We run high-density warehouses in which pallets stand several deep in lanes, and a stacker crane or transfer car serves the lane mouths. We need a two-way pallet shuttle: a low vehicle that leaves the crane's cradle, runs on the lane's rails under the pallets, lifts one, carries it and sets it down. Every trip starts and ends in the cradle, about 20 trips an hour, 16 hours a day. The halls are dusty, with occasional drips. Lanes are fenced, but a technician may have to enter one beside a creeping vehicle.

We repair these vehicles ourselves, so worn parts must be ordinary and quick to reach. We will take about 200 a year and aim at a build cost of 12,000 euro.

| Item | Target or limit |
|---|---|
| Payload | 1,500 kg |
| Pallets | 1,200 mm across the lane, 1,000 or 1,200 mm deep |
| Load centre off the vehicle's middle | up to 200 mm (1,000 deep), 100 mm (1,200 deep) |
| Lift | 40 mm, within 2.5 s |
| Speed | 1.8 m/s empty, 1.2 m/s laden |
| Range | one round trip in a 45 m lane per charge |
| Recharge in cradle | under 25 s from 48 V, 40 A; contacts placed to suit |
| Laden stop from 1.2 m/s, power lost | within 1.0 m |
| Person in lane | 0.1 m/s; a touch at either end stops it |
| Rails (given) | 922 mm gap, webs 1,054 mm apart, 30 mm break at the cradle |
| Stored pallet's underside (given) | 175 mm above the running surface |
| Free depth below the running surface | 40 mm |
| Length | 1,750 mm at most |
| Mass | 330 kg at most |
| Wheel change | 30 min, hand tools |

**Design reasoning**

**Fitting under the pallet**

The vehicle has 175 mm above the running surface and 40 mm below it, so I hang the chassis between the rails, with the wheels and buffers outside it. The side plates stand 878 mm apart over their outer faces, in the 922 mm gap. The lowest screw head lies 30 mm below the running surface and the lowered load strips 166 mm above it. That leaves 9 mm under a stored pallet, and after a 40 mm lift the pallet hangs 31 mm clear.

With 1,500 kg aboard and about 285 kg of vehicle, the rails carry 17.5 kN. The lift raises payload and an 80 kg deck: 1,580 × 9.81 = 15.5 kN.

**Crossing the break at the cradle**

Four wheels would be cheapest. At 489 mm from the middle, with the load 200 mm off centre, the worst would carry 17.5/4 + 14.7 × 200/(4 × 489) = 5.9 kN, and each pair would drop into the break. A 100 × 48 mm cast polyurethane tread is good for about 4 kN. I take eight wheels, at ±229 and ±489 mm. On a stiff frame the worst then carries 3.4 kN, and its neighbours hold the vehicle up over the break. With an outer pair unloaded there, an inner wheel briefly takes about 7.6 kN, since the far outer pair lifts off.

Each wheel bolts to a stub axle in a turned housing whose nose reaches into the hub. That brings the outer bearing within 14 mm of the tread's middle. The bearings' centres are 83.5 mm apart, so the outer one sees 7.6 × 97.5/83.5 = 8.9 kN. A double-row 4205 has 14.6 kN static capacity. The tread is cast onto a C45 hub, and four M6 screws on the outer face release both.

Two acetal guide wheels on diagonal corners keep 2 mm to the rail webs. The wheel flanges keep 4 mm, and their 20° cones widen that lead to about 7 mm. I take a tenth of the laden weight, 1.75 kN, as the steering push on one guide wheel.

**Pulling and stopping**

Rolling takes 1,785 × 9.81 × 0.02 × 0.05 = 17.5 N m at the wheels, and 0.3 m/s² adds 27 N m. A 3.2 N m motor through 8:1 at 92 % gives 23.5 N m continuously and 70 N m at peak. At 1.8 m/s it turns at 2,750 rpm, of 3,000.

One motor per driven wheel would need four gearboxes, drives and encoders, which the cost aim rules out. One gearmotor drives a 25 mm cross axle by an 08B chain. Jaw couplings take that to the inner front wheels, and a chain on each side drives the outer front ones. If one pair is over the break, the other still pulls. The couplings also absorb the misalignment of a welded frame. Peak chain pull is 70 N m/30.5 mm = 2.3 kN.

A holding brake would wear out if used for stopping, so the travel motor gets an 8 N m working brake, applied by spring. It gives 70 N m at the wheels, or 1.4 kN. With 0.35 kN of rolling drag the laden vehicle slows at 0.98 m/s² and stops from 1.2 m/s in 0.74 m.

**Forty millimetres, level, with the load off centre**

Four hydraulic cylinders would fit, but the light end would rise first without flow dividers, and oil could drip on goods below. Four screw jacks need bevel boxes to stay in step. I choose cranks of 21.5 mm throw on two cross shafts, driven from one gearmotor by two 10B chains. Half a turn is the whole stroke, and both ends are dead centres, where the load can't turn the shaft.

A throw of 20 mm would lift 40 mm only when empty. Under 1,500 kg each beam carries 7.4 kN over 1,000 mm of its 1,142 mm span and bows 1.7 mm. The shafts' ends bend 0.3 mm, and I allow 0.6 mm for treads and frame. With these 2.6 mm gone, 37.4 mm would be left; the 43 mm stroke leaves 40.4 mm.

The greatest torque is 15.5 kN × 21.5 mm = 333 N m at half stroke. The motor gives 2.4 × 200 × 0.84 = 403 N m. At 3,000 rpm half a turn takes 2.0 s.

Off centre, one shaft carries 14.7 × (0.5 + 200/1,142) + 0.4 = 10.3 kN, so each of its followers takes 5.2 kN, 105 mm outside the bearing. That is 542 N m, or 129 MPa in the 35 mm journal, and about 180 MPa at the crank's pin hole if the crank gives no support. The shaft is 42CrMo4, and 50 mm thick between its journals to limit the followers' tilt. The chain pulls 221 N m/63.3 mm = 3.5 kN. The cranks are pressed on cold, since heat would reach the sealed bearings beside them, and spring pins lock them.

The followers run in C45 forks under two 60 × 60 × 4 mm box beams, which carry the deck. The forks' slots must be hardened, which the model doesn't specify yet. Four pins in dry bushes take the side loads. They stand 0.3 mm inward in 0.8 mm of play, because a loaded beam's bow swings them outward.

**Living off the cradle**

I estimate the longest trip at 34 kJ. A 1 kWh lithium pack would see up to 900 full cycles a year at this duty (96,000 trips × 9.4 Wh), and the operator would pay for the replacements. A 48 V, 83 F supercapacitor module gives ½ × 83 × (48² − 30²) = 58 kJ, and 47 kJ when worn to 80 %. Refilling after the trip takes 83 F × 9.5 V/39 A = 20 s, through two copper bars set in openings of the floor. An ideal-diode module blocks a reversed charger.

**Plates, bars and turned parts**

At 200 a year, castings would need patterns for every large piece. The frame is mostly laser-cut S355 plate, 12 mm at the sides and 6 mm across, welded in a jig on mandrels through the wheel holes. The mass limit allows steel here; floor, hatch and load strips are aluminium. The deck is 4 mm S235, bent so that its middle lies 20 mm below the strips, which keeps handles and latches clear of pallets. Lift shafts, stub axles and housings are turned. Chains, bearings and followers are catalogue items, which serves both the cost aim and the repairs; the gearmotors need a winding for 36 V, and the lift bearing units two pin holes.

**Leads, hands and drips**

Each end has a distance sensor, stop button, signal bar and discharge socket, and a safety edge on the deck's skirt. The edge stands 13 mm ahead of the buffers. Stop buttons, edges and the hatch switch act on a safety relay that drops the contactor, both drives' torque and the brakes' supply.

One distributor at each end gathers the signal leads into a trunk, which runs in P-clips along the left floor bar. The deck's own trunk has a slack loop for the stroke and plugs in through the hatch. A gutter with a sponge seal runs under the hinge slit, above the controls, and the control board has a cover. Angles on the side plates overlap the lift beams through the stroke, and the raised skirts still cover the end panels' main top edge by 6 mm, against trapped fingers.

**Putting it together**

After welding come chain guides and tensioners, then the lift shafts, lowered complete with bearings and cranks into open slots. The cross axle and gearmotors follow, then the wheel cartridges from outside, and then the chains. Controls and store go in from above, followed by beams, floor and end panels. The finished deck goes on last, held to the beams by six M8 screws. For service the 470 × 900 mm hatch opens over the store and most of the controls.

**Check against the brief**

- Payload and off-centre load: the wheel bearings and lift torque hold. The lift shafts' fatigue strength at pin hole and press fit isn't shown, and has to be worked out. The treads are at their limit: 3.4 kN on a stiff frame, but flexing may bring an outer wheel to about 4 kN, and the break puts 7.6 kN on an inner one for a moment. The tread's maker must clear that load, or the inner wheels need a stronger tread. To be tested.
- Pallet sizes: met; the strips are 1,500 mm long and the furthest pallet end lies 700 mm from the middle.
- Lift: 43 mm empty, but not yet sure under full load, where 40.4 mm rests on an estimated sag. This is to be measured with the load off centre too, and the throw raised if it passes 3 mm; 2.0 s at full motor speed, with starting and stopping to be tested within 2.5 s.
- Speeds: met by calculation.
- Range and recharge: 34 of 58 kJ and 20 s, both resting on the trip estimate; to be tested.
- Stop: 0.74 m by calculation, once the brake has closed, which may take 0.2 s at most. All driven wheels are at the front, so with the load toward the rear this needs a friction of at least 0.27, and more when braking tips weight off them. To be tested on dirty rails; if the wheels slip, the rear ones must brake too.
- Person in lane: missed at the corners and low down. The safety edge is 896 mm wide and begins 115 mm above the running surface (158 mm with the deck raised), so a touch on a buffer beside it, or a shoe against the panel or ledge under it, stops nothing. On the edge itself braking takes 5 mm from 0.1 m/s; the switching delay is to be tested. Before release, touch detection on the safety relay must cover the whole of each end, buffers included. How it can lie ahead of the buffers and still let them take a knock at the lane's end has to be worked out. The model doesn't have this yet.
- Rails: met at 1,050 mm over the guide wheels and 914 mm over the flanges.
- Pallet height and depth below: met, with 9 mm and 10 mm to spare.
- Length: met, 1,572 mm.
- Mass: estimated at 285 kg, to be weighed.
- Wheel change: four screws from the side with the deck on; time to be tested.
- Cost: not costed; the parts must be priced against 12,000 euro before release. One motor per function, plate work and catalogue parts serve it.
- Worn parts: chains, bearings and followers are ordinary, but treads, guide wheels and the chains' acetal pads are made to drawing. Whether stocked spares will do is to be asked of the buyer. The followers aren't quick to reach: the side plate is in their way, so each comes out only with its lift shaft, once deck and beam are off. Holes in the side plates opposite them have to be worked out.
- Dust and drips: open until the electrical parts' sealing is specified and tested.

Three more points stay open. The followers tilt by about 0.24° at the 200 mm offset, of 0.25° allowed, and need a stiffer shaft if measurement shows more; a 1,000 mm pallet flush with the strips' end, 250 mm off, would pass that. Two corners have no guide wheel, so yaw in one direction is stopped by the flanges; if these wear, guide wheels must be added there. And the store holds little for waiting, and how long has to be worked out: a vehicle stranded in a lane must be refilled through an end socket.

design.py (build123d, millimetres) builds the pieces and their assembly, and ends with product, the parts list, where each made piece names the folder of its shop programs. Its other words: bodies: what moves as one, the first standing still; joins: how the copies of a body hold; joints: a tree, each at 0 in the pose drawn; stops: copies that meet at the end of a range; loops: pins that close a linkage; couples: gears, screws, belts and cables; cables: drawn only; order: each copy with the way it comes from, and how far; show: about six seconds of the product at work; along: threaded on before the wire is fixed; carries: the load of its use; yearly: how many are made in a year; spec: the ratings, loads, sizes and flows of such a product; drives: what moves each axis; tools: tool points with their payload; tolerances: datums, sizes and fits that matter, by piece. Part 1 of 5:

FILE: design.py
"""Two-way pallet shuttle for 1,500 kg: eight flanged wheels, a crank lift of 40 mm and a supercapacitor store.

It is the automatic kind: each trip begins and ends in the cradle of a stacker crane or transfer car, which refills the store
through the contact bars. No forklift carries it, and it isn't left in a lane.

x runs across the lane, y along it, z up. The chassis hangs between the rails: z = 0 is its lowest screw head.
The rear end's fittings are the front end's, turned half round.
"""

import math

from build123d import *


# ---------------------------------------------------------------- screws, by thread diameter
# Screws are 8.8; every thread in metal is set with medium thread locker, which isn't drawn
PITCH = {3: 0.5, 4: 0.7, 5: 0.8, 6: 1, 8: 1.25, 10: 1.5, 12: 1.75}
CLEAR = {3: 3.4, 4: 4.5, 5: 5.5, 6: 6.6, 8: 9, 10: 11, 12: 13}
SINK = 2.24  # ISO 10642: head diameter over thread diameter
CAP_HEAD = {3: (5.5, 2.5), 4: (7, 3), 5: (8.5, 4), 6: (10, 5), 8: (13, 6)}  # ISO 4762: diameter, key
HEX_HEAD = {5: (8, 3.5), 6: (10, 4), 8: (13, 5.3), 12: (18, 7.5)}  # ISO 4017: across flats, height
FLANGE_HEAD = {5: (11.8, 1, 5.4), 8: (18, 1.2, 8.1), 12: (26.6, 1.8, 11.5)}  # DIN 6921: flange, its edge, height
SMALL_KEY = {3: 2, 4: 2.5, 5: 3, 6: 4, 8: 5, 10: 6}  # ISO 7380 and ISO 10642
NUT_H = {5: 4.7, 6: 5.2, 8: 6.8, 12: 10.8}  # ISO 4032
WASHER = {6: (6.4, 12, 1.6), 8: (8.4, 16, 1.6), 12: (13, 30, 6)}  # ISO 7089, and DIN 7349 for M12: bore, outside, thickness
WASHER_T, UNIT_WASHER_T = WASHER[8][2], WASHER[12][2]

# ---------------------------------------------------------------- frame
FRAME_X, FRAME_Y = 439, 740  # outer faces and ends of the side plates
FRAME_Z0, FRAME_Z1 = 7, 136  # top
SIDE_T = 12
INNER_X = FRAME_X - SIDE_T
EDGE_X = FRAME_X - SIDE_T / 2  # screws that go into a side plate's edges
SIGHT_D = 12  # hole on the line of each lift shaft
CROSS_T, INNER_CROSS_Y, OUTER_CROSS_Y = 6, 339, 656  # inner faces of the cross plates
WINDOW_Z, WINDOW_R = (40, 110), 12  # lightening windows, which are the cable ways too
INNER_WINDOWS = [(-294, -20), (5, 130)]
OUTER_WINDOWS = [(-184, 60), (90, 290)]
NOTCH_X, NOTCH_Z = 340, 122  # the cross plates step down under the lift beams
CHEEK_X, CHEEK_WINDOW = 308, (362, 416)  # cheeks carry the lift shafts' bearings
WEB_X, WEB_T, WEB_Z1, WEB_CREST, WEB_WINDOW = 184, 12, 150, (-156, 70), (72, 302)  # the web carries both gearmotors
BAR_X, BAR_W, BAR_T = (-245, 150), 30, 10  # floor bars
BAR_SCREW_Y = (-560, -200, 200, 600)
FLOOR_T, FLOOR_SCREW_Y = 3, [241 * k for k in range(-3, 4)]
EDGE_HOLE_DEPTH = 20
SCREEN_T, SCREEN_W, SCREEN_H, SCREEN_GAP = 2, 30, 40, 3  # finger screens, and their gap to the lift beams
SCREEN_SCREW_Y, SCREEN_HOLE_DEPTH = (-725, -420, -120, 120, 420, 725), 12
CLIP = dict(d=18, wide=15, t=1, liner=1.8, rim=1.2, bend=1.5, hole=6.4, screw=17, end=24.5, run=7.85, arc=296)  # rubber-lined P-clip
CLIP_SCREW_X, CLIP_Y = -7, (-450, -258, -50, 558)  # from the floor bar's middle
TRIM_L, TRIM_WALL, TRIM_DEEP = 100, 2, 7  # edge trim on the sill of each window that the loom passes
GROMMET = dict(hole=12, bore=8, rim=16, lip=2)
# The charge return crosses inside the rear lift chain's loop, along the cross plate's bridge, which neither run can pass
RETURN_Y, LEAD_D = INNER_CROSS_Y - 16, 7
LEAD_CLAMP_X, LEAD_CLAMP_W, LEAD_CLAMP_EAR = 275, 13, 13  # it and the web's grommet hold the lead on both sides of the chain

# ---------------------------------------------------------------- corner brackets, buffers and guide wheels
SHELF_W, SHELF_L, SHELF_Z, SHELF_END, CORNER_R = 75, 102, 102, 738, 12
BUFFER_PLATE_T = 10
BUFFER_X, BUFFER_D, BUFFER_L, BUFFER_STUD = 480, 62, 35, 10
# The guide wheels are the widest point: 1,050 between rail webs 1,054 apart, so they touch before the flanges and the deck.
GUIDE_X, GUIDE_Y, GUIDE_D, GUIDE_H = 492, 659, 66, 24  # on two corners of one diagonal; the other two brackets have only the hole
GUIDE_BEARING = (12, 17.1, 28, 8)  # 6001: bore, inner ring, outside, width
GUIDE_LIP_D, GUIDE_PRESS, SLEEVE_D, SLEEVE_BORE, SLEEVE_SHORT = 24, 0.08, 16, 8.2, 0.3
GUARD_T, GUARD_Z, GUARD_Y, GUARD_NOSE_Y, GUARD_X, GUARD_DROP = 3, 132, (612, 720), 640, 512, 27
GUARD_BOLT_Y, GUARD_BOLT_Z = (625, 693), 114
RAIL_EYE_Z = 64  # behind the buffer plate next to each guide wheel a sensor looks down at the rail: its end, and the holes that mark lane end and cradle

# ---------------------------------------------------------------- chains to ISO 606
CHAIN_08B = dict(pitch=12.7, roller=8.51, inside=7.75, link=11.3, pin=4.45, width=17, high=11.81, waist=9.4, plate=1.55, tooth=7.2)
CHAIN_10B = dict(pitch=15.875, roller=10.16, inside=9.65, link=13.28, pin=5.08, width=19.6, high=14.73, waist=11.8, plate=1.6, tooth=9.1)
PINION_TEETH, LIFT_TEETH = 15, 25
MOTOR_LINKS, WHEEL_LINKS, LIFT_LINKS = 34, 56, 92
TRAVEL_SPROCKET = dict(chain=CHAIN_08B, teeth=PINION_TEETH, tips=66.2, bore=25, hub=45, length=28, key=8)
LIFT_PINION = dict(chain=CHAIN_10B, teeth=PINION_TEETH, tips=83.2, bore=30, hub=57, length=30, key=8)
LIFT_SPROCKET = dict(chain=CHAIN_10B, teeth=LIFT_TEETH, tips=133.9, bore=50, hub=80, length=30, key=14)
KEY_H, KEYWAY_DEPTH, HUB_KEYWAY = {8: 7, 14: 9}, {8: 4, 14: 5.5}, {8: 3.3, 14: 3.8}  # DIN 6885, by key width
WHEEL_CHAIN_X, MOTOR_CHAIN_X, FRONT_CHAIN_X, REAR_CHAIN_X = 365, 214, 241, 211
CHAIN_WAY = 13  # half the width of a chain's window in a cross plate
WHEEL_CHAIN_SLACK = 0.4  # its sprockets stand so much closer than taut, so that a new chain always goes on
SHOE_W, SHOE_H, SHOE_T, SHOE_SCREW_X, SHOE_SCREW_DROP = 40, 48, 20, 11, 14  # a shoe presses each wheel chain's lower run down
SHOE_TRAVEL = 26  # takes up 5 mm of chain; drawn at its top, on a straight run
SHOE_RIB, SHOE_RIB_H, SHOE_FILLET, SHOE_LEAD = 7, 5, 3.5, 3  # the rib runs between the chain's plates, on its rollers
# A pad on an arm presses each lift chain's slack run inward, between a fixed guide and the sprocket
TENSIONER_Y, TENSIONER_W, TENSIONER_T, TENSIONER_BOLT_Y, TENSIONER_TAIL = 445, 44, 4, 10, 14
TENSIONER_TRAVEL = 50  # takes up 30 mm of chain, or 2 %; drawn at its start, on a straight run
PAD_T, PAD_LEAD, PAD_SCREW_Y = 6, 3, 9
RIDGE_Y, RIDGE_GAP, RIDGE_FALL = 14, 1, 4  # the guide's crests, from the cross plate and from the taut chain
LIFT_WAY = (REAR_CHAIN_X - CHAIN_WAY, FRONT_CHAIN_X + CHAIN_WAY)
LIFT_WAY_W = LIFT_WAY[1] - LIFT_WAY[0]
LIFT_WAY_R, LIFT_WAY_EASE = 12, 4  # corners of its notches in the cross plates, and their room on each side


def pitch_radius(chain, teeth):
    return chain["pitch"] / 2 / math.sin(math.pi / teeth)


def centre_distance(chain, small, large, links):
    """Distance between two sprockets at which a chain of so many pitches is taut."""
    step, distance = pitch_radius(chain, small) - pitch_radius(chain, large), links * chain["pitch"] / 2
    for _ in range(8):
        lean = math.asin(step / distance)
        distance = (links - small * (0.5 + lean / math.pi) - large * (0.5 - lean / math.pi)) * chain["pitch"] / 2 / math.cos(lean)
    return distance


# ---------------------------------------------------------------- wheels; z from the side plate's outer face
WHEEL_Z, INNER_WHEEL_Y = 80, 229
OUTER_WHEEL_Y = INNER_WHEEL_Y + centre_distance(CHAIN_08B, PINION_TEETH, PINION_TEETH, WHEEL_LINKS) - WHEEL_CHAIN_SLACK
WHEEL_D, HUB_D, FLANGE_D, TREAD_R = 100, 84, 118, 3
FLANGE_Z, TREAD_Z, FACE_Z = 11, 18, 66  # 914 over the flanges, in a rail gap of 922
FLANGE_CONE = 20  # leads the wheel onto a rail that is up to 7 aside
FLANGE_RIM_Z = TREAD_Z - (FLANGE_D - WHEEL_D) / 2 * math.tan(math.radians(FLANGE_CONE))
TREAD_KEY_Z, TREAD_KEY_W, TREAD_KEY_D = (27, 40, 53), 4, 81  # grooves in the hub's knurled seat key the tread
WHEEL_PCD, WHEEL_CBORE_D, WHEEL_CBORE = 38, 11, 6.5
NOSE_D, NOSE_Z, NOSE_GAP = 64, 37, 2  # the housing's nose reaches into the hub, and holds the outer bearing under the tread
HUB_BORE = NOSE_D + 2 * NOSE_GAP
HEAD_D, HEAD_T = 52, 10  # the axle's head centres the hub
HEAD_Z = (NOSE_Z + NOSE_GAP, NOSE_Z + NOSE_GAP + HEAD_T)
WHEEL_BEARING = (25, 33.6, 52, 15)  # 6205, inboard
LOAD_BEARING = (25, 34.2, 52, 18)  # 4205, in the nose
HOUSING_D, HOUSING_L, HOUSING_FLANGE_D, HOUSING_FLANGE_T, HOUSING_PCD = 76, 63, 110, 7, 92
SPIGOT_PLAY, SPIGOT_L, HOUSING_TAIL_D = 0.3, 14, 64  # of a housing in the side plate
HOUSING_NECK_Z = -SPIGOT_L - (HOUSING_D - HOUSING_TAIL_D) / 2
AXLE_D, AXLE_SHOULDER_D, SHAFT_LEAD = 25, 31, 0.4
RELIEF_D, RELIEF_Z = 24.5, (-45, 16)  # between an axle's two seats
SPACER_D, SPACER_BORE = 32, 26  # between the inner rings
SEAT_OVER, SEAT_UNDER, SLIP = 0.01, 0.01, 0.04  # a ground k5 shaft over its size, a ground K7 bore under it, a sliding shaft under it
SHAFT_CLIP = dict(t=1.2, lug=4.4, back=3, hole=2, wide=4, groove=23.9, slot=1.3, gap=4.2)  # DIN 471 25 x 1.2
BORE_CLIP = dict(t=2, lug=6.7, back=4.7, hole=2.5, groove=55, slot=2.15, gap=7.6)  # DIN 472 52 x 2
IDLER_L, CHAINED_L, DRIVE_STUB_L = 68, 100, 131  # how far each kind of axle reaches in
CHAINED_KEY, DRIVE_KEY = (25, -83), (50, -99)  # length, middle

# ---------------------------------------------------------------- travel drive
COUPLING_D, COUPLING_L, COUPLING_GAP = 55, 30, 18  # jaw couplings, size 24: each bears 0.9 degrees between stub and cross axle
JAW_H, SPIDER_T, SPIDER_BORE, SPIDER_RING, SPIDER_LEG = 16, 14, 27, 33, 8
COUPLING_X = FRAME_X - DRIVE_STUB_L - COUPLING_GAP / 2
CROSS_AXLE_L = 2 * COUPLING_X - COUPLING_GAP
SHORT_KEY = 25
MOTOR_KEY_X = MOTOR_CHAIN_X + 10
CROSS_KEY_X = ((COUPLING_L - CROSS_AXLE_L) / 2, MOTOR_KEY_X, (CROSS_AXLE_L - COUPLING_L) / 2)
TRAVEL_MOTOR_Y = -INNER_WHEEL_Y + centre_distance(CHAIN_08B, PINION_TEETH, PINION_TEETH, MOTOR_LINKS)
MOTOR_SLOT = 5  # the gearbox's plate slides so far to tension its chain; its bolts stand behind the web, clear of the chains
MOTOR_PLATE, MOTOR_PLATE_T, MOTOR_PLATE_BOLTS = (84, 124), 8, (56, 102)
TRAVEL_FACE_X = WEB_X - MOTOR_PLATE_T
UCFL205 = dict(long=130, wide=68, bolts=99, flange=14, high=27, middle=16, bore=25, seat=52, ring=34.1, short=14.3, outer=17, rim=33.7, grub=6, end=5)
UCFL207 = dict(long=161, wide=90, bolts=130, flange=15, high=34, middle=19, bore=35, seat=72, ring=42.9, short=17.5, outer=20, rim=46.1, grub=8, end=7)
UNIT_HOLE, UNIT_BOLT = 16, 12  # the axle's unit floats 2 each way, which lines up the cross axle
UNIT_PIN_D, UNIT_PIN_L, UNIT_PIN_WALL, UNIT_PIN_SLIT = 8, 26, 1.5, 0.5  # ISO 8752: two place each lift unit, and bear 42 kN of shear against its 4.5
UNIT_PINS = [(-48, 15), (48, 15)]  # from the shaft, along the lane and up; the cheeks are drilled for them in one jig after welding, which levels the deck
SHAFT_WAY = 6  # play of a shaft in its open slot
TRAVEL_GEAR = dict(d=86, long=85, pilot=40, pcd=72, screw=8, shaft=25, out=63, key=(SHORT_KEY, MOTOR_KEY_X - TRAVEL_FACE_X), stator=150, ratio=8)
LIFT_GEAR = dict(d=120, long=160, pilot=70, pcd=104, screw=10, shaft=30, out=84, key=(50, 53), stator=130, ratio=120)
MOTOR_SQUARE, ADAPTER_L, BRAKE_L, ENCODER_L, ROTOR_D, MOTOR_SHAFT_D = 80, 20, 40, 26, 44, 19
POWER_PLUG_IN, MOTOR_PLUG_RISE, MOTOR_PLUG_L = 21, 14, 22  # from the stator's end; above the motor; reach
MOTOR_RPM, TRAVEL_MOTOR_NM, LIFT_MOTOR_NM, OVERLOAD, LIFT_OVERLOAD = 3000, 3.2, 2.4, 3, 1.5
TRAVEL_BRAKE_NM, TRAVEL_BRAKE_D = 8, 103  # a working brake: 70 N m at the wheels, as much as the motor's peak
TRAVEL_EFFICIENCY, LIFT_EFFICIENCY, TOP_SPEED = 0.92, 0.84, 1800

# ---------------------------------------------------------------- lift
LIFT_Y, LIFT_Z = centre_distance(CHAIN_10B, PINION_TEETH, LIFT_TEETH, LIFT_LINKS), 84
# Each follower carries 3.9 kN, 105 outside its bearing. Under these 406 N m the shaft's thick body keeps the roller's tilt to 0.18 degrees, of 0.25 allowed.
THROW, LIFT_SHAFT_D, LIFT_BODY_L = 21.5, LIFT_SPROCKET["bore"], 520  # a stroke of 43, of which the full load's sag takes 2.6
JOURNAL_D, JOURNAL_R = UCFL207["bore"], 2
STROKE = 2 * THROW
CRANK_X, CRANK_D, CRANK_L, CRANK_BORE, CRANK_BORE_DEPTH = CHEEK_X, 69, 76, 34, 36  # it reaches through the cheek to the bearing
CRANK_PRESS = 0.05  # pressed on cold, beside the sealed bearing, in a jig that lines up the cross holes
CROSS_PIN_D, CROSS_PIN_L, CROSS_PIN_WALL, CROSS_PIN_CHAMFER, CROSS_PIN_SLOT = 10, 60, 2, 2.2, 1.2  # spring pin ISO 8752; a drill is run through crank and shaft together before it goes in
LIFT_SHAFT_L = 2 * (CRANK_X + CRANK_BORE_DEPTH)
CROSS_PIN_X = CRANK_X + CRANK_BORE_DEPTH / 2
LIFT_KEY, LIFT_KEY_X = 40, (FRONT_CHAIN_X + REAR_CHAIN_X) / 2
ROLLER_D, ROLLER_W, ROLLER_GAP, ROLLER_CORE_D = 35, 18, 0.8, 22  # cam follower KR35
STUD_D, STUD_L, STUD_THREAD, STUD_PITCH, STUD_HOLE_DEPTH = 16, 32.5, 17, 1.5, 37
ROLLER_X = CRANK_X + CRANK_L + ROLLER_GAP + ROLLER_W / 2
FORK_T, FORK_Y, FORK_JAW, FORK_PLAY, FORK_SCREW_Y, FORK_HOLE_DEPTH = 15, (-38, 56), 13, 0.4, (-20, 36), 22
DOWEL_D, DOWEL_L, DOWEL_OUT, DOWEL_PRESS, DOWEL_Y, DOWEL_HOLE_DEPTH = 6, 16, 5, 0.02, (-31, 49), 15  # two place each fork on its beam
BEAM_X, BEAM_W, BEAM_H, BEAM_L, BEAM_WALL, BEAM_R = 378, 60, 60, 1466, 4, 6
ACCESS_D, PIN_ACCESS_D = 15, 22  # above the forks' and the guide pins' screws
RIVET_NUT = dict(hole=11, head=14, neck=9, long=16, thread=8)  # M8 with a countersunk head, in the beam's upper wall
PIN_Y, PIN_D, PIN_L, PIN_COLLAR, PIN_HOLE_DEPTH = 684.5, 20, 113, (28, 4), 22  # guide pins
TOMMY_D = 5  # a bar through the pin's tip holds it while its screw is tightened
PIN_PLAY, PIN_SET = 0.8, 0.3  # in its bushes, and off their axis toward the beam's middle: the loaded beam's bow swings the pin outward
PIN_FLOAT = 3  # of its screw in the beam, tightened with the pin on a feeler at its bushes' inner side and both beams in a spacing jig
BLOCK_W, BLOCK_H, BLOCK_TOP, BLOCK_SCREWS = 55, 54, 120, (40, 30)  # guide blocks
BLOCK_DEEP = 2 * (PIN_Y - OUTER_CROSS_Y - CROSS_T)
BUSH_D, BUSH_L, BUSH_LEAD = 23, 25, 0.8
SWITCH_X, SWITCH_L, SWITCH_GAP = (-205, -240), 70, 1.2  # gap to a flag's sweep; 1.9 to its face, of 3.2 assured
FLAG_SEAT_D, FLAG_SEAT_DEPTH, FLAG_HOLE_DEPTH = 14, 1.5, 24  # the switches see the heads of two M8 screws

# ---------------------------------------------------------------- deck
DECK_X, DECK_Y, DECK_T, DECK_R = 520, 756, 4, 4
DECK_Z, LAND_Z, LIP_Z, SLOPE_X = 176, 191, 172, (275, 320)
SKIRT_X, SKIRT_Z = 430, 117
SEAM_Y = 60  # the sheet is longer than the brake, so it is butt welded here and ground flush
DECK_PATH = [(-DECK_X, LIP_Z), (-DECK_X, LAND_Z), (-SLOPE_X[1], LAND_Z), (-SLOPE_X[0], DECK_Z), (SLOPE_X[0], DECK_Z), (SLOPE_X[1], LAND_Z), (DECK_X, LAND_Z), (DECK_X, LIP_Z)]
BEAM_Z = LAND_Z - DECK_T - BEAM_H  # underside
STRIP_X, STRIP_W, STRIP_L, STRIP_T = 409, 122, 1500, 5
STRIP_ROW, STRIP_MID_Y, STRIP_END_Y = 47, 521, 726
BEAM_SCREWS = [(STRIP_X - STRIP_ROW, k * STRIP_MID_Y) for k in (-1, 0, 1)]
STRIP_SCREWS = [(STRIP_X + STRIP_ROW, k * STRIP_MID_Y) for k in (-1, 0, 1)] + [(STRIP_X + a * STRIP_ROW, b * STRIP_END_Y) for a in (-1, 1) for b in (-1, 1)]
HATCH_W, HATCH_L, HATCH_Y, HATCH_GAP, HATCH_END_GAP = 470, 900, 130, 1, 2
RIB_W, RIB_H, RIB_T, RIB_L = 40, 14, 3, 540
RIB_Y = (-520, HATCH_Y - HATCH_L / 2, HATCH_Y + HATCH_L / 2)  # the last two are the hatch's seats
SEAT_X, SEAT_L = 242, 400  # a third seat, of the same channel, between the latches
HINGE_X, HINGE_Y, HINGE_L, KNUCKLE_D, HINGE_SCREWS = -(HATCH_W + HATCH_GAP) / 2, 185, 62, 7, (13, 20)
HINGE_NOTCH, HINGE_LEAF, HINGE_T = 4.5, 22, 4  # the leaves lie underneath
GUTTER_X, GUTTER_Z, GUTTER_T, GUTTER_SLOPE, GUTTER_LIP = (-263, -208), 160, 1.5, 12, 14  # under the hinges' slit, which lies above the controls
SEAL_W, SEAL_H, SEAL_SQUEEZE = 10, 6, 1.5  # a sponge strip on its lip
DRAIN_X, DRAIN_Y, DRAIN_D = (-232, -220), -288, 10  # in the gutter and in the floor, 350 ahead of the controls
HATCH_OPEN = 180 - math.degrees(math.atan2(LAND_Z + STRIP_T - DECK_Z, STRIP_X - STRIP_W / 2 + HINGE_X))  # it lies on the load strip
LATCH_X, LATCH_Y, LATCH_L, LATCH_W, LATCH_RISE = 190, 249, 67, 48, 1.5
LATCH_SCREW_Y, LATCH_LUG, LATCH_TRAVEL = 31, 8, 9
HANDLE_X, HANDLE_Y, HATCH_HANDLE_X = 162, 668, 180
HANDLE_L, HANDLE_W, HANDLE_T, HANDLE_SCREWS = 137, 88, 3, (123, 72)
BOWL_L, BOWL_W, BOWL_DEEP, FLAP_L, FLAP_Y, FLAP_T, GRIP_L, GRIP_Y = 112, 62, 16, 106, (-20, 27), 6, 82, (-4, 16)
FLAP_SUNK, FLAP_NOTCH = 1.5, 9.5  # the flap lies below the rim, and its bed runs on behind the pivot
FLAP_RIM = FLAP_SUNK + FLAP_T / 2  # above the pivot
FLAP_Z = HANDLE_T - FLAP_RIM
FLAP_OPEN = math.degrees(math.atan2(FLAP_RIM, -FLAP_NOTCH) - math.asin(FLAP_T / 2 / math.hypot(FLAP_RIM, FLAP_NOTCH)))  # its arms meet the dish's rim
COVER_L, COVER_W, COVER_T, COVER_Y, COVER_SCREWS = 156, 98, 2, -616, (144, 86)
COVER_OPENING = (126, 68)
SLOT_X, SLOT_Y, SLOT_W, SLOT_L = 41.5, -726, 11, 40  # the pallet sensor looks up through this
EYE_Y, EYE_W, EYE_L, EYE_H, EYE_PLUG_Z = -715, 13, 36, 20, -14  # pallet sensor
EYE_LENS_L, EYE_LENS_Y = 20, -4
EYE_BRACKET_X, EYE_BRACKET_Y, EYE_BRACKET_L, EYE_T = SLOT_X + EYE_W / 2, -723, 50, 4
EYE_PATH, EYE_DECK_SCREWS, EYE_SCREWS = [(0, -23), (0, 0), (24, 0)], (14, 18), (11, -16)
EYE_CUT = 15  # the bracket's upright stops 7 short of the end panel
SAFETY_L, SAFETY_Z, RAIL_H, RAIL_DEEP, SAFETY_DEEP = 896, 154.5, 19, 9, 30
SAFETY_SCREW_X, SAFETY_PLUG_D, SAFETY_PIN_D, RAIL_FLOOR = (-400, -135, 135, 400), 13, 5, 4
SAFETY_LEAD_Z = SAFETY_Z + 5  # outlet and screws end flush with the skirt, which keeps its whole 7 to the end panel
DECK_LOOM_X, DECK_HUB_Y, HUB_PAD_T = -334, 170, 6  # the deck's leads run under the left land to a distributor
DECK_CLIP, DECK_CLIP_WAY = (20, 16, 2), (14, 5)  # base, and room for the leads
DECK_CLIP_X, DECK_CLIP_Y = (-200, 20), (-660, -460, -250, -20, 340, 500, 660)
INTERLOCK, INTERLOCK_X, INTERLOCK_GAP = (36, 26, 13), 150, 3  # the hatch's safety switch, on its front seat
INTERLOCK_SCREW_X, INTERLOCK_SCREW_Z, INTERLOCK_PLUG_Z = 11, -8.5, -21  # from the hatch's underside

# ---------------------------------------------------------------- end panels, seen from outside
PANEL_T, PANEL_Z0, PANEL_BOLT_Z = 5, 6, (42, 104)
PANEL_Z1 = SKIRT_Z + STROKE + 6  # the raised skirt still covers its top, so that no finger gets between them
PANEL_NOTCH_X, PANEL_NOTCH_W, PANEL_NOTCH = (DECK_LOOM_X, 60, -DECK_LOOM_X), 44, 10  # under the safety edges' leads and the pallet sensor's bracket
PANEL_EAR_X = PANEL_NOTCH_W / 2 - DECK_LOOM_X  # from here outward it is as high as the finger screens, and covers the beams' ends through the stroke
DEVICE_Z = 71
SPARE_HOLES, SPARE_D = [(s * x, z) for s in (-1, 1) for x in (256, 374) for z in (38, 103)], 8
AERIAL_X, AERIAL_D, AERIAL_H, AERIAL_STUD = -315, 66, 14, 16
LAMP_X, LAMP_FLATS, LAMP_H, LAMP_D = -138, 30, 4, 22
SOCKET_X, SOCKET_FLANGE, SOCKET_T, SOCKET_SCREWS, SOCKET_D, SOCKET_H, SOCKET_BODY = -88, 42, 3, 32, 29, 26, 26
DEVICE_DEEP = 32  # lamp and socket, from the panel's face
SENSOR_PLATE, SENSOR_PLATE_T, SENSOR_WINDOW, SENSOR_BOLT_X = (120, 74), 3, (38, 60), 50
SENSOR_Z, SENSOR_FACE, SENSOR_DEEP, SENSOR_SCREW_DEEP = (-25, 33), (4, 24), 68, (34, 58)  # its face looks up at the next pallet
BRACKET_T, BRACKET_H = 2, 60
SENSOR_PATH = [(SENSOR_WINDOW[0] / 2, SENSOR_DEEP), (SENSOR_WINDOW[0] / 2, 0), (SENSOR_PLATE[0] / 2, 0)][::-1]
STOP_X, STOP_D, STOP_OUT, STOP_HEAD_H, STOP_BOLT_X, STOP_HOLE = 118.5, 50, 20, 22, 43.5, 22.3
STOP_RECESS, STOP_BLOCK_DEEP = 14, 47
STOP_PATH = [(54, 0), (29, 0), (29, STOP_RECESS), (-29, STOP_RECESS), (-29, 0), (-54, 0)]
BEZEL_X, BEZEL, BEZEL_T, LENS, BEZEL_BOLT_X, LENS_BOLT_X = 300, (250, 52), 2, (147, 24), 111, 86
LIGHT_BODY, LIGHT_FLANGE = (152, 30, 22), (190, 30, 3)
LEDGE_L, LEDGE_H, LEDGE_DEEP, LEDGE_CBORE_D, LEDGE_CBORE = 808, 18, 22, 10, 7
LEDGE_BOLT_X, LEDGE_HOLE_DEPTH = (-300, 300), 17  # two more screws, from behind
REFLECTOR_X, REFLECTOR = 254, (288, 17, 1)

# ---------------------------------------------------------------- store, contacts and controls
CARRIER_Y, CARRIER_W, CARRIER_H, CARRIER_SCREWS, CARRIER_HOLE_DEPTH = (-50, 130), 40, 45, [(-20, 29), (16, 29), (110, 38)], 30
CONTACT_X, CONTACT_W, CONTACT_L, CONTACT_T, CONTACT_STUD_Y = 404, 24, 172, 6, (-2, 82)
POST_D, POST_WALL, POST_HOLE = 10, 1.5, 9.9  # a copper tube carries current and clamping force through the carrier
POST_L = CARRIER_H + 1  # it stands proud, so that no nut clamps the plastic
CONTACT_Y, LUG_T, LUG_L = sum(CARRIER_Y) / 2, 1.5, 30
STORE_X, STORE_Y, STORE_L, STORE_W, STORE_H = sum(BAR_X) / 2, 445, 376, 194, 126  # the standard 48 V 83 F module, over the poles on its lid
STORE_FOOT_L, STORE_FOOT_Y, STORE_FOOT_T = 418, 70, 6
MONITOR_X, MONITOR_Y, MONITOR_D = -150, 363, 12  # the plug of its thermistor and over-voltage output
POLE_X, POLE_PITCH, POLE_D, POLE_H, STORE_RIBS_L = 105, 110, 18, 10, 230
POLE_BLOCK_W, POLE_BLOCK_H, POLE_TAG_T, POLE_WELL_D = 34, 24, 3, 20  # an insulating case covers each pole, and a cap shuts its screw's well
POLE_CAP_D, POLE_CAP_T, POLE_CAP_DEEP = 24, 1.5, 5
STORE_FUSE = dict(reach=82, ports=dict(switch=(8, 14), sockets=(-9, 10)))  # from the pole; outlets at y, of a diameter
POLE_TERMINAL = dict(reach=17, ports=dict(bus=(0, 14)))
STORE_TRIM_X = (-97, 80)  # the store's leads pass over the cross plate on edge trim
MOUNT_D, MOUNT_H, MOUNT_Y = 20, 15, (76, 326)
TRAY_X, TRAY_Y, TRAY_T = (-315, 178), (66, 335), 4
TRAY_Z = FRAME_Z0 + BAR_T + MOUNT_H + TRAY_T  # top
EAR, EAR_T, PLUG_H = 11, 3, 8
BOARD_L, BOARD_W, BOARD_T, BOARD_AT, STANDOFF_H = 160, 76, 1.6, (-205, 294), 10
BOARD_HOLES = [(x, y) for x in (-75, 0, 75) for y in (-33, 33)]
BOARD_PLUGS = dict(supply=(-17, 27, 6), front=(-56, -27, 16), rear=(-56, 27, 12), relay=(54, -27, 14), radio=(-33, -27, 4), lift=(14, -27, 4), travel=(30, -27, 4),
                   deck=(-16, -27, 10), store=(55, 27, 4), charge=(-34, 27, 2))  # x, y and poles of latched Micro-Fit 3.0 headers
HEADER_PITCH, HEADER_END, HEADER_W, HEADER_H = 3, 3.7, 13, 9.9  # with room for the latch
HOOD_H, HOOD_WALL, HOOD_PLAY, HOOD_RIM = 26, 2, 1, 2  # the board's cover
HUB_X, HUB_Z, HUB_BOX = -95, 19, (140, 20, 28)  # the distributor at each end
HUB_SOCKETS = (-59, -43, -27, -12, 21, 35, 49, 63)
HUB_PORTS = dict(zip(("trunk", "lamp", "down", "up", "rail", "stop 1", "stop 2", "sensor"), HUB_SOCKETS))
DECK_PORTS = dict(zip(("trunk", "front edge", "front eye", "hatch", "rear eye", "rear edge"), HUB_SOCKETS))
HUB_LID_X = -36  # the signal bar's plug stands on its lid


def motor_plugs(gear):
    """How far behind the gearbox's face the power plug and the encoder plug stand."""
    tail = gear["long"] + ADAPTER_L + gear["stator"]
    return tail - POWER_PLUG_IN, tail + BRAKE_L + ENCODER_L / 2


PLUG_STEP = (POWER_PLUG_IN + BRAKE_L + ENCODER_L / 2) / 2
DRIVE = dict(size=(124, 76, 40), ports=dict(motor=(PLUG_STEP, -24, 18), encoder=(-PLUG_STEP, -24, 13), supply=(48, 22, 18), control=(-48, 22, 12), off=(-20, 22, 10)))
MODULES = {  # body along x, y and z; plugs at x, y, of a diameter; places on the control plate
    "Servo drive": dict(DRIVE, at=[(WEB_X - sum(motor_plugs(LIFT_GEAR)) / 2, 126), (TRAVEL_FACE_X - sum(motor_plugs(TRAVEL_GEAR)) / 2, 208)]),
    "Main fuse": dict(size=(84, 64, 26), at=[(0, 298)],
                      ports=dict(store=(28, 8, 14), charge=(28, -8, 14), load=(6, -20, 16), control=(-12, 4, 10), minus=(-12, -20, 10), sockets=(-30, -24, 10))),
    "Socket block": dict(size=(32, 64, 26), at=[(-82, 298)], ports=dict(feed=(0, 22, 10), rear=(0, 5, 14), front=(0, -10, 14), minus=(0, -24, 10))),
    "Contactor": dict(size=(58, 56, 58), at=[(125, 215)], ports=dict(feed=(0, 14, 16), load=(0, -14, 16), coil=(18, 0, 8))),
    "Bus block": dict(size=(44, 96, 30), at=[(38, 195)], ports=dict(minus=(10, 36, 16), plus=(10, 6, 16), travel=(-10, 12, 18), lift=(-10, -18, 18), charge=(10, -36, 16), sockets=(-12, 38, 10))),
    "Charge diode": dict(size=(50, 40, 24), at=[(-265, 112)], ports=dict(contact=(-12, -8, 16), fuse=(12, -8, 16), inhibit=(0, 12, 9))),
    "Converter": dict(size=(96, 50, 28), at=[(114, 108)], ports=dict(feed=(-20, 12, 10), out=(-36, 12, 10))),
    "Main switch": dict(size=(70, 70, 30), at=[(104, 298)], ports=dict(feed=(-24, 24, 14), load=(-24, 8, 14), charge=(-24, -8, 14), diode=(-24, -24, 14))),
    "Safety relay": dict(size=(92, 46, 30), at=[(-8, 108)], ports=dict(board=(-4, 12, 12), coil=(34, -12, 8), lift=(-34, -12, 10), travel=(-24, 12, 10))),
    "Wi-Fi client": dict(size=(60, 92, 26), at=[(-270, 204)], ports=dict(board=(18, 14, 11), front=(-18, -34, 9), rear=(-18, 34, 9))),
    "Deck socket": dict(size=(32, 60, 30), at=[(-199, 208)], ports=dict(board=(0, 18, 11), deck=(0, -14, 16))),
}
KNOB_X, KNOB_D, KNOB_H, PADLOCK_D = 10, 42, 24, 7  # of the main switch

ON_BASE = (Align.CENTER, Align.CENTER, Align.MIN)
UNDER = (Align.CENTER, Align.CENTER, Align.MAX)
UP, DOWN, RIGHT, LEFT, FRONT, REAR = (0, 0, 1), (0, 0, -1), (1, 0, 0), (-1, 0, 0), (0, -1, 0), (0, 1, 0)


# ================================================================ modelling helpers
def on(point, way, x_way=None):
    """A place whose z points that way."""
    return Plane(point, x_way or (UP if way[0] else RIGHT), way).location


def grid(wide, high, x=0, y=0):
    return [(x + a * wide / 2, y + b * high / 2) for a in (-1, 1) for b in (-1, 1)]


def ring_of(pcd, start, x=0, y=0):
    """Four points on a pitch circle."""
    return [(x + pcd / 2 * math.cos(math.radians(start + 90 * k)), y + pcd / 2 * math.sin(math.radians(start + 90 * k))) for k in range(4)]


def holes(points, z, d, depth, sink=0, way=UP):
    """Holes into a face of the piece in hand, at (x, y) on the level z, or at (x, y, z); sink: a 90 degree countersink."""
    with Locations(*[on((*p, z)[:3], way) for p in points]):
        Cylinder(d / 2, depth, align=UNDER, mode=Mode.SUBTRACT)
        if sink:
            Cone(d / 2, sink / 2, (sink - d) / 2, align=UNDER, mode=Mode.SUBTRACT)


def opening(xs, ys, radius=0, mode=Mode.SUBTRACT):
    """A rectangle between two x and two y, in the sketch in hand."""
    with Locations((sum(xs) / 2, sum(ys) / 2)):
        if radius:
            RectangleRounded(abs(xs[1] - xs[0]), abs(ys[1] - ys[0]), radius, mode=mode)
        else:
            Rectangle(abs(xs[1] - xs[0]), abs(ys[1] - ys[0]), mode=mode)


def open_slot(x, z, top, wide):
    """A slot with a round floor, through which a shaft is lowered."""
    with Locations((x, z)):
        Circle(wide / 2, mode=Mode.SUBTRACT)
    opening((x - wide / 2, x + wide / 2), (z, top))


def half_section(*steps):
    """What a turned piece is revolved from: (diameter, z) all round."""
    with BuildSketch(Plane.XZ) as section:
        Polygon(*[(d / 2, z) for d, z in steps], align=None)
    return section.sketch


def rims(part, *where):
    """The round edges at (diameter, z)."""
    return [e for e in part.edges().filter_by(GeomType.CIRCLE) if any(abs(2 * e.radius - d) < 0.002 and (e.arc_center - Vector(0, 0, z)).length < 0.002 for d, z in where)]


def at_points(sketch, *points):
    return [v for v in sketch.vertices() if any(math.dist((v.X, v.Y), p) < 0.01 for p in points)]


def bent_section(path, thick, radius):
    """Section of a bent sheet in the plane XZ: one face follows the path, and the metal lies to its right."""
    points = [Vector(*p) for p in path]
    sides = [(b - a).normalized().rotate(Axis.Z, -90) for a, b in zip(points, points[1:])]
    other = [p + (a + b) * (thick / (1 + a.dot(b))) for p, a, b in zip(points, sides[:1] + sides, sides + sides[-1:])]
    with BuildSketch(Plane.XZ) as section:
        Polygon(*[(p.X, p.Y) for p in other + points[::-1]], align=None)
        for p, q, a, b in zip(points[1:], other[1:], sides, sides[1:]):
            outer, inner = (p, q) if a.cross(b).Z < 0 else (q, p)
            fillet(at_points(section, (inner.X, inner.Y)), radius)
            fillet(at_points(section, (outer.X, outer.Y)), radius + thick)
    return section.sketch


def keyway(place, wide, long):
    """A closed DIN 6885 keyway: place is on the shaft's crown, with x along the shaft."""
    with BuildSketch(Plane(place)) as slot:
        SlotOverall(long, wide)
    extrude(slot.sketch, -KEYWAY_DEPTH[wide], mode=Mode.SUBTRACT)


def hexagon(flats, z, high, mode=Mode.ADD):
    with BuildSketch(Plane.XY.offset(z)) as outline:
        RegularPolygon(flats / 2, 6, major_radius=False)
    extrude(outline.sketch, high, mode=mode)


# ================================================================ frame: plates lie in XY, with y as the shuttle's z
WHEEL_YS = (-OUTER_WHEEL_Y, -INNER_WHEEL_Y, INNER_WHEEL_Y, OUTER_WHEEL_Y)
HOUSING_SCREWS = [p for y in WHEEL_YS for p in ring_of(HOUSING_PCD, 45, y, WHEEL_Z)]
GUARD_BOLTS = [(y, GUARD_BOLT_Z) for y in GUARD_BOLT_Y]
RAIL_EYE_Y = SHELF_END - BUFFER_PLATE_T - EYE_W / 2
RAIL_GROMMET = (SHELF_END - BUFFER_PLATE_T - GROMMET["rim"] / 2, RAIL_EYE_Z - EYE_PLUG_Z)
SCREEN_X, SCREEN_L = BEAM_X + BEAM_W / 2 + SCREEN_GAP, 2 * FRAME_Y - 2
SCREEN_SCREWS = [(EDGE_X - SCREEN_X, y) for y in SCREEN_SCREW_Y]


def make_side_plate():
    with BuildPart() as plate:
        with BuildSketch():
            opening((-FRAME_Y, FRAME_Y), (FRAME_Z0, FRAME_Z1), mode=Mode.ADD)
            with Locations(*[(y, WHEEL_Z) for y in WHEEL_YS]):
                Circle(HOUSING_D / 2, mode=Mode.SUBTRACT)
            with Locations((-LIFT_Y, LIFT_Z), (LIFT_Y, LIFT_Z)):
                Circle(SIGHT_D / 2, mode=Mode.SUBTRACT)
            with Locations(RAIL_GROMMET):
                Circle(GROMMET["hole"] / 2, mode=Mode.SUBTRACT)
        extrude(amount=SIDE_T)
        holes(HOUSING_SCREWS + GUARD_BOLTS, SIDE_T, 6, SIDE_T)
        holes([(y, FRAME_Z1) for y in SCREEN_SCREW_Y], SIDE_T / 2, 4, SCREEN_HOLE_DEPTH, way=REAR)
        holes(CARRIER_SCREWS, SIDE_T, CLEAR[8], SIDE_T, SINK * 8)
        holes([(y, FRAME_Z0) for y in FLOOR_SCREW_Y], SIDE_T / 2, 6, EDGE_HOLE_DEPTH, way=FRONT)
        for end in (-1, 1):
            holes([(end * FRAME_Y, z) for z in PANEL_BOLT_Z], SIDE_T / 2, 8, EDGE_HOLE_DEPTH, way=(end, 0, 0))
    return plate.part


def make_finger_screen():
    """An angle on the side plate. Its upright overlaps the lift beam through the whole stroke, and its foot stays 49 under the deck."""
    with BuildPart() as screen:
        with BuildSketch(Plane.XZ):
            opening((0, SCREEN_W), (0, SCREEN_H), mode=Mode.ADD)
            opening((SCREEN_T, SCREEN_W), (SCREEN_T, SCREEN_H))
        extrude(amount=SCREEN_L / 2, both=True)
        holes(SCREEN_SCREWS, SCREEN_T, CLEAR[4], SCREEN_T)
    return screen.part


def cross_outline(windows):
    opening((-INNER_X, INNER_X), (FRAME_Z0, FRAME_Z1), mode=Mode.ADD)
    for side in (-1, 1):
        opening((side * NOTCH_X, side * (INNER_X + 10)), (NOTCH_Z, FRAME_Z1 + 10), 4)
    for window in windows:
        opening(window, WINDOW_Z, WINDOW_R)


def chain_radius_at(y):
    """Half the height of a lift chain's loop at that distance from the gearbox."""
    small, large = pitch_radius(CHAIN_10B, PINION_TEETH), pitch_radius(CHAIN_10B, LIFT_TEETH)
    lean = math.asin((large - small) / LIFT_Y)
    return small / math.cos(lean) + y * math.tan(lean)


SHOE_Y = INNER_CROSS_Y + CROSS_T  # the shoes stand on the outer face of the front inner cross plate
SHOE_Z = WHEEL_Z - pitch_radius(CHAIN_08B, PINION_TEETH) + CHAIN_08B["roller"] / 2  # tip of the rib
SHOES = [(x, SHOE_Z) for x in (-WHEEL_CHAIN_X, WHEEL_CHAIN_X)]
SHOE_HOLES = [(x + s * SHOE_SCREW_X, z + SHOE_SCREW_DROP) for x, z in SHOES for s in (-1, 1)]
CHAIN_GUIDE_HOLES = [(REAR_CHAIN_X, LIFT_Z), (FRONT_CHAIN_X, LIFT_Z)]

LEAD_CLAMP_HOLE, WEB_GROMMET = (LEAD_CLAMP_X, LIFT_Z + LEAD_CLAMP_EAR), (RETURN_Y, LIFT_Z)


def make_inner_cross_plate():
    wheel, lift = pitch_radius(CHAIN_08B, PINION_TEETH), chain_radius_at(INNER_CROSS_Y)
    with BuildPart() as plate:
        with BuildSketch():
            cross_outline(INNER_WINDOWS)
            for x in (-WHEEL_CHAIN_X, WHEEL_CHAIN_X):
                opening((x - CHAIN_WAY, x + CHAIN_WAY), (WHEEL_Z + wheel - 10, FRAME_Z1), 4)
                opening((x - CHAIN_WAY, x + CHAIN_WAY), (WHEEL_Z - wheel - SHOE_TRAVEL - 8, WHEEL_Z - wheel + 10), 4)
            for zs in ((LIFT_Z + lift - 15, FRAME_Z1 + 2 * LIFT_WAY_R), (-LIFT_WAY_R, LIFT_Z - lift + 15)):
                opening((LIFT_WAY[0] - LIFT_WAY_EASE, LIFT_WAY[1] + LIFT_WAY_EASE), zs, LIFT_WAY_R)
            for x in BAR_X:
                opening((x - BAR_W / 2 - 0.2, x + BAR_W / 2 + 0.2), (0, FRAME_Z0 + BAR_T))
        extrude(amount=CROSS_T)
        holes(SHOE_HOLES + CHAIN_GUIDE_HOLES, CROSS_T, 6, CROSS_T)
        holes([LEAD_CLAMP_HOLE], CROSS_T, 4, CROSS_T)
    return plate.part


BLOCK_HOLES = [p for side in (-1, 1) for p in grid(*BLOCK_SCREWS, side * BEAM_X, BLOCK_TOP - BLOCK_H / 2)]
HUB_HOLES = [(HUB_X + s * (HUB_BOX[0] + EAR) / 2, HUB_Z) for s in (-1, 1)]
SWITCH_HOLES = [(x, LIFT_Z) for x in SWITCH_X]


def make_outer_cross_plate():
    with BuildPart() as plate:
        with BuildSketch():
            cross_outline(OUTER_WINDOWS)
        extrude(amount=CROSS_T)
        holes(BLOCK_HOLES, CROSS_T, 6, CROSS_T)
        holes(HUB_HOLES, CROSS_T, 4, CROSS_T)
        holes(SWITCH_HOLES, CROSS_T, 12.5, CROSS_T)  # for M12 switches
    return plate.part


CHEEK_BOLTS = [(LIFT_Y + s * UCFL207["bolts"] / 2, LIFT_Z) for s in (-1, 1)]
CHEEK_PINS = [(LIFT_Y + y, LIFT_Z + z) for y, z in UNIT_PINS]
TENSIONER_HOLES = [(TENSIONER_Y + s * TENSIONER_BOLT_Y, LIFT_Z) for s in (-1, 1)]


def make_cheek():
    """Masked for coating where the bearing unit and its bolts' heads lie."""
    with BuildPart() as cheek:
        with BuildSketch():
            opening((INNER_CROSS_Y + CROSS_T, OUTER_CROSS_Y), (FRAME_Z0, FRAME_Z1), mode=Mode.ADD)
            opening(CHEEK_WINDOW, WINDOW_Z, WINDOW_R)
            open_slot(LIFT_Y, LIFT_Z, FRAME_Z1, CRANK_D + SHAFT_WAY)
        extrude(amount=SIDE_T)
        holes(CHEEK_BOLTS, SIDE_T, CLEAR[UNIT_BOLT], SIDE_T)
        holes(CHEEK_PINS, SIDE_T, UNIT_PIN_D, SIDE_T)
        holes(TENSIONER_HOLES, SIDE_T, 8, SIDE_T)
    return cheek.part


AXLE_UNIT_BOLTS = [(-INNER_WHEEL_Y + s * UCFL205["bolts"] / 2, WHEEL_Z) for s in (-1, 1)]
TRAVEL_GEAR_SCREWS, MOTOR_PLATE_HOLES = ring_of(TRAVEL_GEAR["pcd"], 45), grid(*MOTOR_PLATE_BOLTS, TRAVEL_MOTOR_Y, WHEEL_Z)
LIFT_GEAR_SCREWS = ring_of(LIFT_GEAR["pcd"], 45, 0, LIFT_Z)


def make_drive_web():
    front, rear = WEB_CREST
    with BuildPart() as web:
        with BuildSketch():
            Polygon((-INNER_CROSS_Y, FRAME_Z0), (INNER_CROSS_Y, FRAME_Z0), (INNER_CROSS_Y, FRAME_Z1), (rear + 30, FRAME_Z1), (rear, WEB_Z1), (front, WEB_Z1), (front - 30, FRAME_Z1),
                    (-INNER_CROSS_Y, FRAME_Z1), align=None)
            opening(WEB_WINDOW, WINDOW_Z, WINDOW_R)
            open_slot(-INNER_WHEEL_Y, WHEEL_Z, FRAME_Z1, AXLE_D + SHAFT_WAY)
            with Locations((0, LIFT_Z)):
                Circle((LIFT_GEAR["pilot"] + SPIGOT_PLAY) / 2, mode=Mode.SUBTRACT)
            with Locations((TRAVEL_MOTOR_Y, WHEEL_Z)):
                SlotCenterToCenter(MOTOR_SLOT, TRAVEL_GEAR["pilot"], mode=Mode.SUBTRACT)
            with Locations(WEB_GROMMET):
                Circle(GROMMET["hole"] / 2, mode=Mode.SUBTRACT)
        extrude(amount=WEB_T)
        holes(LIFT_GEAR_SCREWS, WEB_T, CLEAR[10], WEB_T, SINK * 10)
        holes(AXLE_UNIT_BOLTS, WEB_T, UNIT_BOLT, WEB_T)
        holes(MOTOR_PLATE_HOLES, WEB_T, 8, WEB_T)
    return web.part


def make_motor_plate():
    """Carries the travel gearbox; the countersunk side lies on the web."""
    with BuildPart() as plate:
        with BuildSketch():
            RectangleRounded(*MOTOR_PLATE, 6)
            Circle((TRAVEL_GEAR["pilot"] + SPIGOT_PLAY) / 2, mode=Mode.SUBTRACT)
            with Locations(*grid(*MOTOR_PLATE_BOLTS)):
                SlotCenterToCenter(MOTOR_SLOT, CLEAR[8], mode=Mode.SUBTRACT)
        extrude(amount=MOTOR_PLATE_T)
        holes(TRAVEL_GEAR_SCREWS, MOTOR_PLATE_T, CLEAR[8], MOTOR_PLATE_T, SINK * 8)
    return plate.part


STORE_SCREW_Y = (STORE_Y - STORE_FOOT_Y, STORE_Y + STORE_FOOT_Y)
BAR_TAPS = [(0, y) for y in BAR_SCREW_Y + MOUNT_Y] + [(CLIP_SCREW_X, y) for y in CLIP_Y]


def make_floor_bar():
    with BuildPart() as bar:
        Box(BAR_W, 2 * OUTER_CROSS_Y, BAR_T, align=ON_BASE)
        holes(BAR_TAPS, BAR_T, 6, BAR_T)
        holes([(0, y) for y in STORE_SCREW_Y], BAR_T, 8, BAR_T)
    return bar.part


FLOOR_SCREWS = [(s * EDGE_X, y) for s in (-1, 1) for y in FLOOR_SCREW_Y] + [(x, y) for x in BAR_X for y in BAR_SCREW_Y]


def make_floor():
    with BuildPart() as floor:
        with BuildSketch():
            RectangleRounded(2 * FRAME_X + 2, 2 * FRAME_Y, 2)
            with Locations((CONTACT_X, CONTACT_Y), (-CONTACT_X, -CONTACT_Y)):
                RectangleRounded(CONTACT_W + 10, CONTACT_L + 10, 6, mode=Mode.SUBTRACT)
        extrude(amount=FLOOR_T)
        holes(FLOOR_SCREWS, FLOOR_T, CLEAR[6], FLOOR_T)
        holes([(DRAIN_X[1], DRAIN_Y)], FLOOR_T, DRAIN_D, FLOOR_T)
    return floor.part


SHELF_HOLE = (GUIDE_X - FRAME_X, SHELF_END - GUIDE_Y)  # from the side plate and from the end


def make_corner_shelf():
    with BuildPart() as shelf:
        with BuildSketch() as outline:
            opening((0, SHELF_W), (0, SHELF_L), mode=Mode.ADD)
            fillet(at_points(outline, (SHELF_W, SHELF_L)), CORNER_R)
        extrude(amount=SIDE_T)
        holes([SHELF_HOLE], SIDE_T, CLEAR[8], SIDE_T)
    return shelf.part


RAIL_EYE_HOLES = [(BUFFER_X - FRAME_X + s * EYE_SCREWS[0], RAIL_EYE_Z - EYE_SCREWS[1]) for s in (-1, 1)]


def make_buffer_plate():
    bottom = DEVICE_Z - BUFFER_D / 2
    with BuildPart() as plate:
        with BuildSketch() as outline:
            opening((0, SHELF_W), (bottom, SHELF_Z - SIDE_T), mode=Mode.ADD)
            fillet(at_points(outline, (SHELF_W, bottom)), CORNER_R)
        extrude(amount=BUFFER_PLATE_T)
        holes([(BUFFER_X - FRAME_X, DEVICE_Z)], BUFFER_PLATE_T, 10, BUFFER_PLATE_T)
        holes(RAIL_EYE_HOLES, 0, CLEAR[3], BUFFER_PLATE_T, SINK * 3, DOWN)
    return plate.part


# ================================================================ wheels
def tread_seat():
    """(diameter, z) along the hub's grooved seat, from the flange outward."""
    grooves = [p for z in TREAD_KEY_Z for p in ((HUB_D, z), (TREAD_KEY_D, z), (TREAD_KEY_D, z + TREAD_KEY_W), (HUB_D, z + TREAD_KEY_W))]
    return [(HUB_D, TREAD_Z), *grooves, (HUB_D, FACE_Z)]


def make_wheel_hub():
    with BuildPart() as hub:
        revolve(half_section((0, HEAD_Z[1]), (HEAD_D, HEAD_Z[1]), (HEAD_D, HEAD_Z[0]), (HUB_BORE, HEAD_Z[0]), (HUB_BORE, FLANGE_Z), (FLANGE_D, FLANGE_Z), (FLANGE_D, FLANGE_RIM_Z),
                             (WHEEL_D, TREAD_Z), *tread_seat(), (0, FACE_Z)), Axis.Z)
        chamfer(rims(hub, (HEAD_D, HEAD_Z[0]), (HUB_BORE, FLANGE_Z), (FLANGE_D, FLANGE_Z)), 1)
        holes(ring_of(WHEEL_PCD, 0), FACE_Z, CLEAR[6], FACE_Z - HEAD_Z[1])
        holes(ring_of(WHEEL_PCD, 0), FACE_Z, WHEEL_CBORE_D, WHEEL_CBORE)
    return hub.part


def make_wheel_tread():
    """Hot-cast polyurethane, 95 Shore A, bonded to the blasted and primed hub: such a tread is rated at about 4 kN."""
    with BuildPart() as tread:
        revolve(half_section((WHEEL_D, TREAD_Z), (WHEEL_D, FACE_Z), *tread_seat()[::-1]), Axis.Z)
        fillet(rims(tread, (WHEEL_D, FACE_Z)), TREAD_R)
    return tread.part


SPACER_Z = (WHEEL_BEARING[3] - HOUSING_L, NOSE_Z - LOAD_BEARING[3])  # the room between a housing's two bearings
SPACER_L = SPACER_Z[1] - SPACER_Z[0]
BORE_CLIP_Z = (SPACER_Z[0], SPACER_Z[1] - BORE_CLIP["t"])  # a circlip backs each outer ring


def make_wheel_housing():
    bore, spigot = WHEEL_BEARING[2] - SEAT_UNDER, HOUSING_D - SPIGOT_PLAY
    with BuildPart() as housing:
        revolve(half_section((bore, -HOUSING_L), (HOUSING_TAIL_D, -HOUSING_L), (HOUSING_TAIL_D, HOUSING_NECK_Z), (spigot, -SPIGOT_L), (spigot, 0), (HOUSING_FLANGE_D, 0),
                             (HOUSING_FLANGE_D, HOUSING_FLANGE_T), (NOSE_D, HOUSING_FLANGE_T), (NOSE_D, NOSE_Z), (bore, NOSE_Z)), Axis.Z)
        chamfer(rims(housing, (bore, -HOUSING_L), (HOUSING_TAIL_D, -HOUSING_L), (HOUSING_FLANGE_D, HOUSING_FLANGE_T), (NOSE_D, NOSE_Z), (bore, NOSE_Z)), 0.8)
        with Locations(*[(0, 0, z) for z in BORE_CLIP_Z]):
            Cylinder(BORE_CLIP["groove"] / 2, BORE_CLIP["slot"], align=ON_BASE, mode=Mode.SUBTRACT)
        holes(ring_of(HOUSING_PCD, 45), HOUSING_FLANGE_T, CLEAR[6], HOUSING_FLANGE_T, SINK * 6)
    return housing.part


def make_bearing_spacer():
    """Backs the outboard inner ring while the axle is pressed in, so that no force goes through the balls."""
    with BuildPart() as spacer:
        Cylinder(SPACER_D / 2, SPACER_L, align=ON_BASE)
        Hole(SPACER_BORE / 2)
    return spacer.part


def stub_axle(reach, key=None):
    seat, end, head, clip = AXLE_D + SEAT_OVER, AXLE_D - SLIP, HEAD_D - SLIP, -HOUSING_L - SHAFT_CLIP["slot"]
    with BuildPart() as axle:
        revolve(half_section((0, -reach), (end, -reach), (end, clip), (SHAFT_CLIP["groove"], clip), (SHAFT_CLIP["groove"], -HOUSING_L), (seat, -HOUSING_L),
                             (seat, RELIEF_Z[0]), (RELIEF_D, RELIEF_Z[0] + 1), (RELIEF_D, RELIEF_Z[1] - 1), (seat, RELIEF_Z[1]), (seat, NOSE_Z),
                             (AXLE_SHOULDER_D, NOSE_Z), (AXLE_SHOULDER_D, HEAD_Z[0]), (head, HEAD_Z[0]), (head, HEAD_Z[1]), (0, HEAD_Z[1])), Axis.Z)
        chamfer(rims(axle, (end, -reach), (head, HEAD_Z[1])), 1)
        holes(ring_of(WHEEL_PCD, 0), HEAD_Z[1], 6, HEAD_T)
        if key:
            keyway(on((AXLE_D / 2, 0, key[1]), RIGHT), 8, key[0])
    return axle.part


def make_idler_axle():
    return stub_axle(IDLER_L)


def make_chained_axle():
    return stub_axle(CHAINED_L, CHAINED_KEY)


def make_drive_stub():
    return stub_axle(DRIVE_STUB_L, DRIVE_KEY)


def make_cross_axle():
    with BuildPart() as axle:
        Cylinder((AXLE_D - SLIP) / 2, CROSS_AXLE_L, rotation=(0, 90, 0))
        chamfer(axle.edges().filter_by(GeomType.CIRCLE), SHAFT_LEAD)
        for x in CROSS_KEY_X:
            keyway(Pos(x, 0, AXLE_D / 2), 8, SHORT_KEY)
    return axle.part


SHOE_SLOT_MIDDLES = [(s * SHOE_SCREW_X, -SHOE_SCREW_DROP - SHOE_TRAVEL / 2) for s in (-1, 1)]


def shoe_outline():
    """y = 0 is the tip of the rib."""
    with BuildSketch() as outline:
        opening((-SHOE_W / 2, SHOE_W / 2), (-SHOE_H, -SHOE_RIB_H), 2, Mode.ADD)
        opening((-SHOE_RIB / 2, SHOE_RIB / 2), (-SHOE_RIB_H, 0), mode=Mode.ADD)
        fillet(at_points(outline, (-SHOE_RIB / 2, -SHOE_RIB_H), (SHOE_RIB / 2, -SHOE_RIB_H)), SHOE_FILLET)
        with Locations(*SHOE_SLOT_MIDDLES):
            SlotCenterToCenter(SHOE_TRAVEL, CLEAR[6], rotation=90, mode=Mode.SUBTRACT)
    return outline.sketch


def make_wheel_chain_shoe():
    """Acetal block between a chain's runs, set in slots."""
    with BuildPart() as shoe:
        extrude(shoe_outline(), SHOE_T)
        with BuildSketch(Plane.YZ):  # lead-ins for the rollers
            with Locations((0, 0), (0, SHOE_T)):
                RegularPolygon(SHOE_LEAD, 4)
        extrude(amount=SHOE_W / 2, both=True, mode=Mode.SUBTRACT)
    return shoe.part


RIDGE_Z = chain_radius_at(SHOE_Y + RIDGE_Y) - CHAIN_10B["high"] / 2 - RIDGE_GAP
CHAIN_GUIDE_SECTION = [(0, RIDGE_FALL - RIDGE_Z), (RIDGE_Y, -RIDGE_Z), (SHOE_T, RIDGE_FALL - RIDGE_Z), (SHOE_T, RIDGE_Z - RIDGE_FALL), (RIDGE_Y, RIDGE_Z), (0, RIDGE_Z - RIDGE_FALL)]
CHAIN_GUIDE_SCREWS = [(x - LIFT_KEY_X, SHOE_T, 0) for x, _ in CHAIN_GUIDE_HOLES]


def make_lift_chain_guide():
    """Acetal block inside a lift chain's loop, which keeps both runs off the cross plate; y runs out from the plate."""
    with BuildPart() as guide:
        with BuildSketch(Plane.YZ):
            Polygon(*CHAIN_GUIDE_SECTION, align=None)
        extrude(amount=LIFT_WAY_W / 2, both=True)
        holes(CHAIN_GUIDE_SCREWS, 0, CLEAR[6], SHOE_T, way=REAR)
    return guide.part


PAD_X, PAD_Z = LIFT_KEY_X - CHEEK_X, -chain_radius_at(TENSIONER_Y + TENSIONER_W / 2) - CHAIN_10B["high"] / 2 - PAD_T  # its seat on the arm
